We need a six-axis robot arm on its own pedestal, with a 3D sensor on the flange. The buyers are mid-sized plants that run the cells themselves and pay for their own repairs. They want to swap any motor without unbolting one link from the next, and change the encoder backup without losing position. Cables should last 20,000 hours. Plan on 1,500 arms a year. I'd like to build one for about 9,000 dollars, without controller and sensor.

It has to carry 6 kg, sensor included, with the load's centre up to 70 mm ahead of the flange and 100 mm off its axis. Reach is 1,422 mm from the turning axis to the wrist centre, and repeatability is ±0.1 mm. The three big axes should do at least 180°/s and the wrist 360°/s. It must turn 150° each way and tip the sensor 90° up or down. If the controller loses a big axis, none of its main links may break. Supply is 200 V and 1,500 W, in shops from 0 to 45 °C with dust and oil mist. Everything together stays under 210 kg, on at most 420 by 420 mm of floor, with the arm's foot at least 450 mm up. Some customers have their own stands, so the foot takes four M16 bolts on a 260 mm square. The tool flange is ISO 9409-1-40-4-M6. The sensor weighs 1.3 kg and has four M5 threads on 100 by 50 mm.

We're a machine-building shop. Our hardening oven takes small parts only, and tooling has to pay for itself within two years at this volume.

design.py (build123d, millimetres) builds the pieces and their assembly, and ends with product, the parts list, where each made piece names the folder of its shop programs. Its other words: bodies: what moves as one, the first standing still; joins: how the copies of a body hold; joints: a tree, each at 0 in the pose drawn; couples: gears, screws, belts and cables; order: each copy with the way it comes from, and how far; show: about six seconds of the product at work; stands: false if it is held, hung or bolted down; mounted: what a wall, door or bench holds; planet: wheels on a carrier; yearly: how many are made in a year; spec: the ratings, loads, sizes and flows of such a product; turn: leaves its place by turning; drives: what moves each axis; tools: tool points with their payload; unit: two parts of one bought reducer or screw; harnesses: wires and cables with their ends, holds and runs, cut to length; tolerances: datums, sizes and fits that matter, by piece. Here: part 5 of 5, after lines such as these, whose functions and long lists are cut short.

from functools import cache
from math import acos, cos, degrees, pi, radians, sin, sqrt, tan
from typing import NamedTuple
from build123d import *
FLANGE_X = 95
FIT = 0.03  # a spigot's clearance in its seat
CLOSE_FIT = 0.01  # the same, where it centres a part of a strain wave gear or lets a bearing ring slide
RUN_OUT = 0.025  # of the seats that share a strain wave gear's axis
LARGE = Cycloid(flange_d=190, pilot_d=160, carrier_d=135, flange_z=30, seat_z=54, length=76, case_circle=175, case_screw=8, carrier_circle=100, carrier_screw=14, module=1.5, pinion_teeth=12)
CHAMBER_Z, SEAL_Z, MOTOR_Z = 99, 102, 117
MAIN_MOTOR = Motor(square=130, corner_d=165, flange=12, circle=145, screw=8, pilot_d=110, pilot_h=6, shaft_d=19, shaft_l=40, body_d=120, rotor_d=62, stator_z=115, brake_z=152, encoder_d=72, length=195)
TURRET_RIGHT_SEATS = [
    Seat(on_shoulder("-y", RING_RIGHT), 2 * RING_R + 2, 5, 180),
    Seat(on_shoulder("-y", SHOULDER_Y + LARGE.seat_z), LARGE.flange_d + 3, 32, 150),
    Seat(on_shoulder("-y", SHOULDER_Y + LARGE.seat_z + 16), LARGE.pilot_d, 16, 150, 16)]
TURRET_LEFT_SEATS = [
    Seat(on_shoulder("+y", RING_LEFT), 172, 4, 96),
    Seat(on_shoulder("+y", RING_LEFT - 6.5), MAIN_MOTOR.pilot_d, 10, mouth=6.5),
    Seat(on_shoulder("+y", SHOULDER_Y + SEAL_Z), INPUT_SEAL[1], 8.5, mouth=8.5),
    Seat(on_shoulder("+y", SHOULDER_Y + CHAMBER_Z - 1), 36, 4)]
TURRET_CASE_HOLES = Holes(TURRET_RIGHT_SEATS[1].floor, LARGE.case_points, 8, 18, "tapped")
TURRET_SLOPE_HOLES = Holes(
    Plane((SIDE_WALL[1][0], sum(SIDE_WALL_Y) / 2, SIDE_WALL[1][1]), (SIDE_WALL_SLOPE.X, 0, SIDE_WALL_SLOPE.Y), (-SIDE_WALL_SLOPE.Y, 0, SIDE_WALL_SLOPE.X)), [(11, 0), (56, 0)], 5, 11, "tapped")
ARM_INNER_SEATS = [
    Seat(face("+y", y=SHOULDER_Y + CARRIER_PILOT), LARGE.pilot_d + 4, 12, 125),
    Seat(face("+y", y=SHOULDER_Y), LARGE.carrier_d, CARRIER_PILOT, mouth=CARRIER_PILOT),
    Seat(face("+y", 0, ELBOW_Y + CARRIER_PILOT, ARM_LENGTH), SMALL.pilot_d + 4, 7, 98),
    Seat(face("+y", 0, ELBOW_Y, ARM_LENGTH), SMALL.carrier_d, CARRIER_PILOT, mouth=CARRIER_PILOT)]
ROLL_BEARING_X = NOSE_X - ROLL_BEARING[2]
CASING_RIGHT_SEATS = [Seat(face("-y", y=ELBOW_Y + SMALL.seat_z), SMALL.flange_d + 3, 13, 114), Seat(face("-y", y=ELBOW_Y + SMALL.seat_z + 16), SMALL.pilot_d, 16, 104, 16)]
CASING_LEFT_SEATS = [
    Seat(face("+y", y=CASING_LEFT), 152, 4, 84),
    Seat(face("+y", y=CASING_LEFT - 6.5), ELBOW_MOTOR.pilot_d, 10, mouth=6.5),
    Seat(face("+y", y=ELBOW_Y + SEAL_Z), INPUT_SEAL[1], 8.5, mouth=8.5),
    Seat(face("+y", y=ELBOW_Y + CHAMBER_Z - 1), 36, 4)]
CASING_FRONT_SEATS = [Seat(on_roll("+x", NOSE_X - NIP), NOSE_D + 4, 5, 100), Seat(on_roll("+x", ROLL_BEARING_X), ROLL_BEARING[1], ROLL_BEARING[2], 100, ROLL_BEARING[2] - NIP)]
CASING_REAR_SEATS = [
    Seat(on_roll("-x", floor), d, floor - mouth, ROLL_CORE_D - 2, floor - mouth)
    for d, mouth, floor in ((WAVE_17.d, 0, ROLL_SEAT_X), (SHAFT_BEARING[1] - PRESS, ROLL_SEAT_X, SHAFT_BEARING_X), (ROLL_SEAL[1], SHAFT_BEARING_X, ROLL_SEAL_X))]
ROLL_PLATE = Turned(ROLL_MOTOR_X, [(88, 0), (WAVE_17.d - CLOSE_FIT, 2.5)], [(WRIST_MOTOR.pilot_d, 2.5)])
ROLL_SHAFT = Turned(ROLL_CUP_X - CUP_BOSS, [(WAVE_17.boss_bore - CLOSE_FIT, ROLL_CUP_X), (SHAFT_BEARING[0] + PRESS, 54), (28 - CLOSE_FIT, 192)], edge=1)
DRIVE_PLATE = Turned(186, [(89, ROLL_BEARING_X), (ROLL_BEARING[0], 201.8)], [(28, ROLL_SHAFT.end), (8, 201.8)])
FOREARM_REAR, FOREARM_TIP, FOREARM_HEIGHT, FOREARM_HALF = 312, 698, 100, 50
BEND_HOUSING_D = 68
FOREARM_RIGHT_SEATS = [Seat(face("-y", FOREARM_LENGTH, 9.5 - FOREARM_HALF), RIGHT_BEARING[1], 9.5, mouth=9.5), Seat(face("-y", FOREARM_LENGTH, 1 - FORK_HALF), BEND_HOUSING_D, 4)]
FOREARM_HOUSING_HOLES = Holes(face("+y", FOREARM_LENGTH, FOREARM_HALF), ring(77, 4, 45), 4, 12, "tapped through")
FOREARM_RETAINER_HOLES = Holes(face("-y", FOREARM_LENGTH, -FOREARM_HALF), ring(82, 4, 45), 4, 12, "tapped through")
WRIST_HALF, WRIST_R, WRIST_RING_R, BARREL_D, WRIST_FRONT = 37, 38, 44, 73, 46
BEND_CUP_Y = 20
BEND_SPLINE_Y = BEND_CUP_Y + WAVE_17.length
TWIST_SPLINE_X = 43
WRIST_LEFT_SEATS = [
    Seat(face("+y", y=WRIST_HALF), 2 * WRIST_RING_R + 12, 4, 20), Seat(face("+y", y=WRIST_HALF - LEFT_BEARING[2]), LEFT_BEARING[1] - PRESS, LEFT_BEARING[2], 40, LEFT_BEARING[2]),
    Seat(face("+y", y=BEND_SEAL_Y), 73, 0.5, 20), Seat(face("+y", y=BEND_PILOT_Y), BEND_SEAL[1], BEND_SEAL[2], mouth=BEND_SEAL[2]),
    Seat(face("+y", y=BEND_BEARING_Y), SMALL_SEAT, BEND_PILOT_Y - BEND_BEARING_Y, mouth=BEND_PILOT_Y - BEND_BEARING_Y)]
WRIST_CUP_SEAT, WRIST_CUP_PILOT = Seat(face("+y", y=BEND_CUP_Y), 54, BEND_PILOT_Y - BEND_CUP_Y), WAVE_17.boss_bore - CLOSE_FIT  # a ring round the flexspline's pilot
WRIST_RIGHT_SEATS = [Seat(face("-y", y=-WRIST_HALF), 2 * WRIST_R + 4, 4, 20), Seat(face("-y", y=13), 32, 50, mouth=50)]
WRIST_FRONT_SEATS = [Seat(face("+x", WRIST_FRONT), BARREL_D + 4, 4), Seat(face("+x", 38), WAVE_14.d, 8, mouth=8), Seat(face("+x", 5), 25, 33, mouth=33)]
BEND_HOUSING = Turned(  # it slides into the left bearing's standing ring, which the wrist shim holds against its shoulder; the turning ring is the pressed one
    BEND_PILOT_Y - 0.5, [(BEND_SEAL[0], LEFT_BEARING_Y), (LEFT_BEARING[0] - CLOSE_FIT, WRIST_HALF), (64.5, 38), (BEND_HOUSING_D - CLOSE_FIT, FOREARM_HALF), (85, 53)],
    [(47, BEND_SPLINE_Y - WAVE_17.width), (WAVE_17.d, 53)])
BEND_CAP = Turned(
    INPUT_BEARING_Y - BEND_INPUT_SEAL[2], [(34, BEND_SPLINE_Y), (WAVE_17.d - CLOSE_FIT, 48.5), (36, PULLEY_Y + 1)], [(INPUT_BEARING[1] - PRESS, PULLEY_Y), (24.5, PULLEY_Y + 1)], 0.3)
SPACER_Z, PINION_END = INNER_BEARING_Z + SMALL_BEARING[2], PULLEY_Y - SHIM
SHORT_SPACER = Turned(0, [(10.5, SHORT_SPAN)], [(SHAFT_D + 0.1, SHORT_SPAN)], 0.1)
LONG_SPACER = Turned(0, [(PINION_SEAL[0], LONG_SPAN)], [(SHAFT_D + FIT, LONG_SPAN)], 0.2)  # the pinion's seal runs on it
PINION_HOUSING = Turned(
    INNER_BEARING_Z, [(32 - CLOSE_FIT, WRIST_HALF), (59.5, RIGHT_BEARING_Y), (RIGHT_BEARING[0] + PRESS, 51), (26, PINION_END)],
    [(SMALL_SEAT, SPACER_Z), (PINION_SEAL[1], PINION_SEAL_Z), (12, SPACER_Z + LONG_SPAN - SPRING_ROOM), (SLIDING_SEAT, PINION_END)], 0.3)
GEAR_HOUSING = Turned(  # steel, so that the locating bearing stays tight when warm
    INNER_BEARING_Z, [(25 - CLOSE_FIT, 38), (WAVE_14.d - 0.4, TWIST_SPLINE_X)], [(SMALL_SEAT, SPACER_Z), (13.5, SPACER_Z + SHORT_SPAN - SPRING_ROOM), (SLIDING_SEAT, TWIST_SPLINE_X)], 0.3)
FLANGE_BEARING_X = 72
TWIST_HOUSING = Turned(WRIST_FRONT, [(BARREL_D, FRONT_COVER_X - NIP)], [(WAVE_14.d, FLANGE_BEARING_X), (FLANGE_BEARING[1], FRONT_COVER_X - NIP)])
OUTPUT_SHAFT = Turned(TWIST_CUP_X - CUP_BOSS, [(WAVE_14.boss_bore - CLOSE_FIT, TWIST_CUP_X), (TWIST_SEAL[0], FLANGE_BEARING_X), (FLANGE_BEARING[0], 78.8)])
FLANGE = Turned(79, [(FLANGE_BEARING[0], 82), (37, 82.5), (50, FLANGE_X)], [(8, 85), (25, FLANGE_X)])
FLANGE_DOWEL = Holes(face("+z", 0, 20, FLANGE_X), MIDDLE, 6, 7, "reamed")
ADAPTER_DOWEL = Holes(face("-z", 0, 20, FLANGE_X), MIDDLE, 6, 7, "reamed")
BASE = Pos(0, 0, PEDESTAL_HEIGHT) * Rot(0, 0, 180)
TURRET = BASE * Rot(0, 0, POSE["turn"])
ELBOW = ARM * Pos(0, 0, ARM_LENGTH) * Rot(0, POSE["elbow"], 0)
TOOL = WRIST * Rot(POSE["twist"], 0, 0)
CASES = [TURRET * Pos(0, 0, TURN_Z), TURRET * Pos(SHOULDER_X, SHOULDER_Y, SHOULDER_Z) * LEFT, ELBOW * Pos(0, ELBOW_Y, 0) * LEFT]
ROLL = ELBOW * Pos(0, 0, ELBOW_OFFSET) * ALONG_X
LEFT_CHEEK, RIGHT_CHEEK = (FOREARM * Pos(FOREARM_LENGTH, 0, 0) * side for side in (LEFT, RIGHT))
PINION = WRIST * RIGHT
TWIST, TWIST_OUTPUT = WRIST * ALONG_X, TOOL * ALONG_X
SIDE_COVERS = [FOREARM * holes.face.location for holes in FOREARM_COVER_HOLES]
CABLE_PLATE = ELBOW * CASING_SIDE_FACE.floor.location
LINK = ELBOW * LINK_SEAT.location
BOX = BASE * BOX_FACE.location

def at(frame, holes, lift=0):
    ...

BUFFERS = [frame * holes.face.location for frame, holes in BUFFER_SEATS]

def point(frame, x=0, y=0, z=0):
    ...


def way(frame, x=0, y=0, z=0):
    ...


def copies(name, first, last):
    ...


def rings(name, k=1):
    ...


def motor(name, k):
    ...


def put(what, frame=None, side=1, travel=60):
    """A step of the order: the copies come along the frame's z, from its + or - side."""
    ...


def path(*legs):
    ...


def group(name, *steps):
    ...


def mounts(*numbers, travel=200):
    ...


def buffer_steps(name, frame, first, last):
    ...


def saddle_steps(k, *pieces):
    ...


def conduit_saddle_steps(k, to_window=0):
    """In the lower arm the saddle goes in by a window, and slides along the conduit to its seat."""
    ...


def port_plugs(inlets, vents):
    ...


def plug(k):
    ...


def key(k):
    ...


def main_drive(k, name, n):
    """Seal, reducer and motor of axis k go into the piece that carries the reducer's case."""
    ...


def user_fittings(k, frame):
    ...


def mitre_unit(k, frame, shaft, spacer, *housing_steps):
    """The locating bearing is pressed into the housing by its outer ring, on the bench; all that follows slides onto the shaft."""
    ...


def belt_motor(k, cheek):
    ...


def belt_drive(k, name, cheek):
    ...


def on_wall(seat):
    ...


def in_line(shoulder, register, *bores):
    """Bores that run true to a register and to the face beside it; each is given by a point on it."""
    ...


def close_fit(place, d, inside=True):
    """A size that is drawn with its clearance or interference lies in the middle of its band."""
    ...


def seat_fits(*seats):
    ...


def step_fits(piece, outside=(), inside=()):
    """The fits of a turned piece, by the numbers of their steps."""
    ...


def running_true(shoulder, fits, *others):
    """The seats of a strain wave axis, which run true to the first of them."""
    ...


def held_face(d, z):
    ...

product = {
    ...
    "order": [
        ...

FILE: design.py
        group("turn unit",
              put("Turret-1"), plug(2), *mounts(1, 2, 6, travel=50), put(copies("Deck screw", 1, 2), at(TURRET, TURRET_SLOPE_HOLES)[0]), put("Deck screw-3", CASES[1], -1),
              group("turn drive", put("Turn drive housing-1"), plug(1), *main_drive(1, "Main", 1)),
              put("@turn drive", BASE, -1, 240), put(copies("Drive housing screw", 1, 10), BASE, -1, 140), *saddle_steps(1, "Saddle packing-1", "Trunk saddle-2", copies("Packing screw", 1, 2)),
              group("base", put("Base-1"), put("Turn stop-1", BASE, travel=90), put(copies("Turn stop screw", 1, 2), BASE, travel=110), *buffer_steps("Turn", BUFFERS[0], 1, 1),
                    *saddle_steps(0, "Trunk saddle-1", copies("Saddle screw", 1, 2))),
              put("@base", BASE, -1, 130), put(copies("Turn carrier screw", 1, 6), BASE, -1, 120), put("Grease elbow-1", BASE, -1, 90)),
        put("@turn unit", BASE), *[put(f"Foot {part}-{k}", BASE, travel=90) for k in range(1, 5) for part in ("washer", "bolt")],
        put(copies("Foot washer", 5, 8), BASE, -1), put(copies("Foot nut", 1, 4), BASE, -1),
        *main_drive(2, "Main", 2),
        group("lower arm", put("Lower arm-1"), *buffer_steps("Shoulder", BUFFERS[1], 2, 3), *buffer_steps("Elbow", BUFFERS[2], 4, 5), *mounts(3), plug(3), plug(4)),
        put("@lower arm", CASES[1], -1, 120), put("Shoulder clamp ring-1", CASES[1], -1, 90), put(copies("Shoulder carrier screw", 1, 6), CASES[1], -1, 130),
        *conduit_saddle_steps(1), *conduit_saddle_steps(2, -70), *conduit_saddle_steps(3, 60),
        group("elbow unit", put("Elbow casing-1"), plug(5), *mounts(4), put("Roll seal-1", ROLL, -1), *main_drive(3, "Elbow", 1),
              group("link bracket", put("Link bracket-1"), put(copies("Link nut", 1, 2), LINK)), {"put": ["@link bracket"], "path": path((10, way(LINK, z=1)), (90, way(CABLE_PLATE, z=1)))}, put(copies("Link screw", 1, 2), LINK, -1, 30),
              put(copies("Equipment screw", 1, 4), ELBOW), put("Grease nipple-1", CASES[2]), *port_plugs([1], [1, 2])),
        put("@elbow unit", CASES[2], 1, 100), put("Elbow clamp ring-1", CASES[2], -1, 80), put(copies("Elbow carrier screw", 1, 6), CASES[2], -1, 110), put("Lead grommet-1", CASES[2]),
        group("forearm unit",
              put("Forearm-1"), *mounts(5, 8), put("Roll bearing cover-1", ROLL, -1), put(rings("Roll"), ROLL, -1),
              group("roll shaft", put("Roll shaft-1"), put("Roll liner-1", ROLL, 1, 150), put("Roll drive plate-1", ROLL), put(copies("Drive plate screw", 9, 12), ROLL), put(copies("Roll dowel", 1, 2), ROLL)),
              put("@roll shaft", ROLL, -1), put(copies("Drive plate screw", 1, 8), ROLL, -1, 200), put("Wrist grommet-1", ROLL, -1),
              group("wrist",
                    put("Wrist body-1"), put(rings("Pilot"), LEFT_CHEEK), put("Bend seal-1", LEFT_CHEEK), put(rings("Left"), LEFT_CHEEK),
                    # the twist gear is nested on the bench, its generator last and its mesh in full view
                    group("twist gear", put("Output shaft-1"), put("Twist flexspline-1", TWIST, -1), put(copies("Twist cup screw", 1, 6), TWIST, -1), put("Twist circular spline-1", TWIST, -1),
                          group("twist input", *mitre_unit(2, TWIST, "Twist shaft-1", "Short spacer-2", put("Gear housing-1")),
                                put("Twist wave generator-1", TWIST), put("End washer-2", TWIST), put("End screw-6", TWIST)),
                          put("@twist input", TWIST, -1)),
                    put("@twist gear", TWIST), put(copies("Twist spline screw", 1, 6), TWIST),
                    group("twist housing", put("Twist housing-1"), put("Twist seal-1", TWIST)), put("@twist housing", TWIST),
                    put(rings("Flange"), TWIST), put("Tool flange-1", TWIST), put(copies("Flange screw", 1, 6), TWIST),
                    put("Flange bearing cover-1", TWIST), put(copies("Twist housing screw", 1, 4), TWIST), *port_plugs([2, 3, 4], [3, 4])),
              put("@wrist", ROLL, 1, 120),
              put("Flexspline-2", LEFT_CHEEK), put(copies("Flexspline screw", 7, 12), LEFT_CHEEK), put("Bend housing-1", LEFT_CHEEK), put(copies("Bend housing screw", 1, 4), LEFT_CHEEK),
              put("Circular spline-2", LEFT_CHEEK),
              group("bend input", put("Bend shaft-1"), key(1), key(2), put("Wave generator-2", LEFT_CHEEK, -1), put("Short spacer-1", LEFT_CHEEK, -1), put("Shim-5", LEFT_CHEEK, -1),
                    group("bend cap", put("Bend bearing cap-1"), put(rings("Input"), LEFT_CHEEK, -1), put("Bend input seal-1", LEFT_CHEEK, -1)), put("@bend cap", LEFT_CHEEK)),
              put("@bend input", LEFT_CHEEK), put(copies("Bend spline screw", 1, 8), LEFT_CHEEK),
              group("twist pinion", *mitre_unit(1, PINION, "Pinion shaft-1", "Long spacer-1", put("Pinion housing-1"), put(rings("Right"), PINION), put("Pinion seal-1", PINION, -1))),
              put("@twist pinion", PINION), put(copies("Pinion housing screw", 1, 4), PINION), put("Wrist shim-1", PINION), put("Bearing retainer-1", PINION), put(copies("Retainer screw", 1, 4), PINION),
              *belt_motor(1, LEFT_CHEEK), *belt_motor(2, RIGHT_CHEEK), *belt_drive(1, "Bend", LEFT_CHEEK), *belt_drive(2, "Twist", RIGHT_CHEEK)),
        put("@forearm unit", ROLL, 1, 200), *[put(screw, ROLL, 1, 40) for screw in copies("Bearing cover screw", 1, 8)],
        put(rings("Shaft"), ROLL, -1), put("Flexspline-1", ROLL, -1), put(copies("Flexspline screw", 1, 6), ROLL, -1), put("Circular spline-1", ROLL, -1), put(copies("Roll spline screw", 1, 8), ROLL, -1),
        group("roll motor", put(motor("Wrist", 1)), put("Roll motor plate-1", ROLL), put(copies("Roll motor screw", 1, 4), ROLL), put("Wave generator-1", ROLL), put("End washer-1", ROLL), put("End screw-5", ROLL)),
        put("@roll motor", ROLL, -1), put(copies("Roll plate screw", 1, 4), ROLL, -1, 120),
        group("connector box", put("Connector box-1"), put(copies("Clinch nut", 1, 4), BASE, -1, 20)),
        put("@connector box", BOX), *[put(what, BOX, 1, 110) for what in ("Earth washer-1", "Earth screw-1", copies("Box screw", 1, 4))],
        group("connector plate", put("Connector plate-1"), put(copies("Clinch nut", 5, 6), BASE, -1, 20), put(copies("Clinch nut", 7, 8), BASE, 1, 20),
              put(copies("Clinch nut", 9, 16) + copies("Small clinch nut", 1, 4), BOX, -1), *[put([f"Bulkhead housing-{k}", f"{name} insert-1"], BOX) for k, name in ((1, "Power"), (2, "Encoder"))],
              put(copies("Bulkhead screw", 1, 8), BOX), *user_fittings(1, BOX), put("Grease inlet-1", BOX), put("Union nut-5", BOX, -1)),
        put("@connector plate", BOX), put(copies("Plate screw", 1, 2), BASE, 1, 20), put(copies("Plate screw", 3, 4), BASE, -1, 20),
        group("battery plate", put("Battery plate-1"), put(copies("Standoff", 1, 4), BASE), put("Battery board-1", BASE, -1), put(copies("Board screw", 1, 4), BASE, -1),
              put("Battery clip-1", BASE, -1), put(copies("Clip screw", 1, 2), BASE), put("Backup battery-1", BASE, -1)),
        put("@battery plate", BASE, 1, 30), put(copies("Plate screw", 5, 8), BASE, 1, 20),
        # the split grommet opens round the laid loom, and the cover's two parts close on it from above and below
        group("cable cover", put("Cable cover-1"), *user_fittings(2, CABLE_PLATE), put("Conduit grommet-1", ELBOW, -1)),
        put("@cable cover", CABLE_PLATE), put(copies("Cable cover screw", 1, 3), CABLE_PLATE),
        put("Lower cable cover-1", ELBOW, -1, 22), put(copies("Cable cover screw", 4, 6), CABLE_PLATE), *mounts(7),
        put("Roll motor cover-1", ROLL, -1, 120), put(copies("Motor cover screw", 1, 4), ROLL, -1, 130),
        *[put(what, cover) for k, cover in enumerate(SIDE_COVERS, 1) for what in (f"Side cover-{k}", copies("Side cover screw", 6 * k - 5, 6 * k))],
        group("sensor bracket", put("Sensor bracket-1"), put("Sensor adapter-1", TWIST, -1), put(copies("Adapter screw", 5, 6), TWIST, -1), put("Flange dowel-1", TWIST, -1)),
        put("@sensor bracket", TWIST), put(copies("Adapter screw", 1, 4), TWIST, 1, 310), put("Sensor-1", TOOL, -1), put(copies("Sensor screw", 1, 4), TOOL),
        *saddle_steps(2, "Sensor bush-1", "Sensor saddle-1", copies("Saddle screw", 3, 4)),
    ],
    "show": [
        {"move": {"turn": -45, "shoulder": 25, "elbow": -40, "roll": -28, "bend": 20, "twist": 21}, "seconds": 1.2},
        {"move": {"turn": -82, "shoulder": 55, "elbow": -80, "roll": -28, "bend": 30, "twist": 21}, "seconds": 1.1},
        {"move": {"turn": -130, "shoulder": 38, "elbow": -50, "roll": -90, "bend": 95, "twist": 110}, "seconds": 1.3},
        {"move": {"turn": -172, "shoulder": 10, "elbow": -62, "roll": -155, "bend": 70, "twist": -70}, "seconds": 1.1},
        {"move": {"turn": 0, "shoulder": 0, "elbow": 0, "roll": 0, "bend": 0, "twist": 0}, "seconds": 1.7},
    ],
    "tolerances": {
        # each motor's pilot runs true to its reducer's
        "Turn drive housing": in_line([LARGE.case_circle / 2, 0, LARGE.seat_z], [LARGE.pilot_d / 2, 0, LARGE.seat_z + 4], [MAIN_MOTOR.pilot_d / 2, 0, MOTOR_Z - 4]),
        "Turret": in_line(point(TURRET_CASE_HOLES.face.location, LARGE.case_circle / 2), on_wall(TURRET_RIGHT_SEATS[2]), on_wall(TURRET_LEFT_SEATS[1])),
        "Lower arm": {"general": "ISO 2768-mK", "datums": [point(ARM_INNER_SEATS[1].floor.location, LARGE.carrier_circle / 2), on_wall(ARM_INNER_SEATS[1])],
                      "features": [{"at": on_wall(ARM_INNER_SEATS[1]), "size": "H7"}, {"at": on_wall(ARM_INNER_SEATS[3]), "size": "H7", "position": 0.1}]},
        # roll axis; the casing's third datum is the elbow reducer's seat, to which that motor's pilot runs true
        "Elbow casing": {"general": "ISO 2768-mK", "datums": [point(CASING_FRONT_SEATS[1].floor.location, 57), on_wall(CASING_FRONT_SEATS[1]), on_wall(CASING_RIGHT_SEATS[1])],
                         "features": [*({"at": on_wall(seats[1]), "size": "H7"} for seats in (CASING_FRONT_SEATS, CASING_RIGHT_SEATS)),
                                      *({**fit, "position": RUN_OUT} for fit in seat_fits(*CASING_REAR_SEATS[:2])), {"at": on_wall(CASING_LEFT_SEATS[1]), "size": "H7", "position": 0.04}]},
        "Roll shaft": running_true([4, 0, ROLL_SHAFT.end], step_fits(ROLL_SHAFT, [2, 1, 0])),
        "Roll drive plate": running_true([42, 0, ROLL_BEARING_X], step_fits(DRIVE_PLATE, [1], [0])),
        "Roll motor plate": running_true([0, 38, 0], step_fits(ROLL_PLATE, [1], [0])),
        # bend and twist axes; the held faces set the wave springs' room
        "Forearm": running_true(point(FOREARM_RETAINER_HOLES.face.location, 45), seat_fits(FOREARM_RIGHT_SEATS[0]) + [close_fit(point(FOREARM_HOUSING_HOLES.face.location, BEND_HOUSING_D / 2, 0, -4), BEND_HOUSING_D)]),
        "Wrist body": running_true([0, WRIST_HALF, WRIST_RING_R - 2], seat_fits(WRIST_LEFT_SEATS[1], WRIST_LEFT_SEATS[4]) + [
            {"at": [WRIST_CUP_PILOT / 2, BEND_CUP_Y + 1, 0], "size": [-CLOSE_FIT, CLOSE_FIT]}, close_fit([WRIST_RIGHT_SEATS[1].d / 2, 4 - WRIST_HALF, 0], WRIST_RIGHT_SEATS[1].d)],
            *({**close_fit([x, 0, seat.d / 2], seat.d), "position": 0.03} for x, seat in zip((TWIST_SPLINE_X, SPACER_Z), WRIST_FRONT_SEATS[1:]))),
        "Bend housing": running_true([38, 0, FOREARM_HALF], step_fits(BEND_HOUSING, [3, 1, 0], [1])),
        "Bend bearing cap": running_true([22, 0, BEND_SPLINE_Y], step_fits(BEND_CAP, [1], [0])),
        "Pinion housing": running_true([26, 0, WRIST_HALF], step_fits(PINION_HOUSING, [0, 2], [0, 3]), held_face(15.4, SPACER_Z), held_face(15, PINION_HOUSING.inside[2][1])),
        "Gear housing": running_true([16, 0, GEAR_HOUSING.outside[0][1]], step_fits(GEAR_HOUSING, [0], [0, 2]), held_face(15, SPACER_Z), held_face(15, GEAR_HOUSING.inside[1][1])),
        **{name: {"general": "ISO 2768-fH", "datums": [[4.5, 0, 0]], "features": [held_face(9, piece.end)]} for name, piece in (("Long spacer", LONG_SPACER), ("Short spacer", SHORT_SPACER))},
        "Twist housing": running_true([30, 0, WRIST_FRONT], step_fits(TWIST_HOUSING, inside=[0, 1])),
        "Output shaft": running_true([17, 0, FLANGE_BEARING_X], step_fits(OUTPUT_SHAFT, [2, 1, 0])),
        "together": [["Roll shaft", "Roll drive plate"]],
        # pilot and dowel of the flange and of what is bolted to it go in together
        "Tool flange": {"general": "ISO 2768-fH", "datums": [[22, 0, FLANGE_X], [12.5, 0, FLANGE_X - 3]],
                        "features": [{"at": point(FLANGE_DOWEL.face.location, z=-3), "d": 6, "size": "H7", "position": 0.03},
                                     *({"at": [steps[-1][0] / 2, 0, FLANGE_X - 3], "size": size} for steps, size in ((FLANGE.inside, "H7"), (FLANGE.outside, "h8")))]},  # ISO 9409-1
        "Sensor adapter": {"general": "ISO 2768-mK", "datums": [[0, -25, FLANGE_X], [12.5 - FIT, 0, FLANGE_X - 2]],
                           "features": [{"at": point(ADAPTER_DOWEL.face.location, z=-3), "d": 6, "position": 0.03}]}},
    "stands": False,
    "mounted": ["Floor plate-1", *copies("Anchor bolt", 1, 4)],
    "spec": {"grams": 186000, "volts": 200, "watts": 1500, "celsius": [0, 45], "mates": [["Tool flange-1", "PCD 40"], ["Base-1", "holes 260"]]},
}
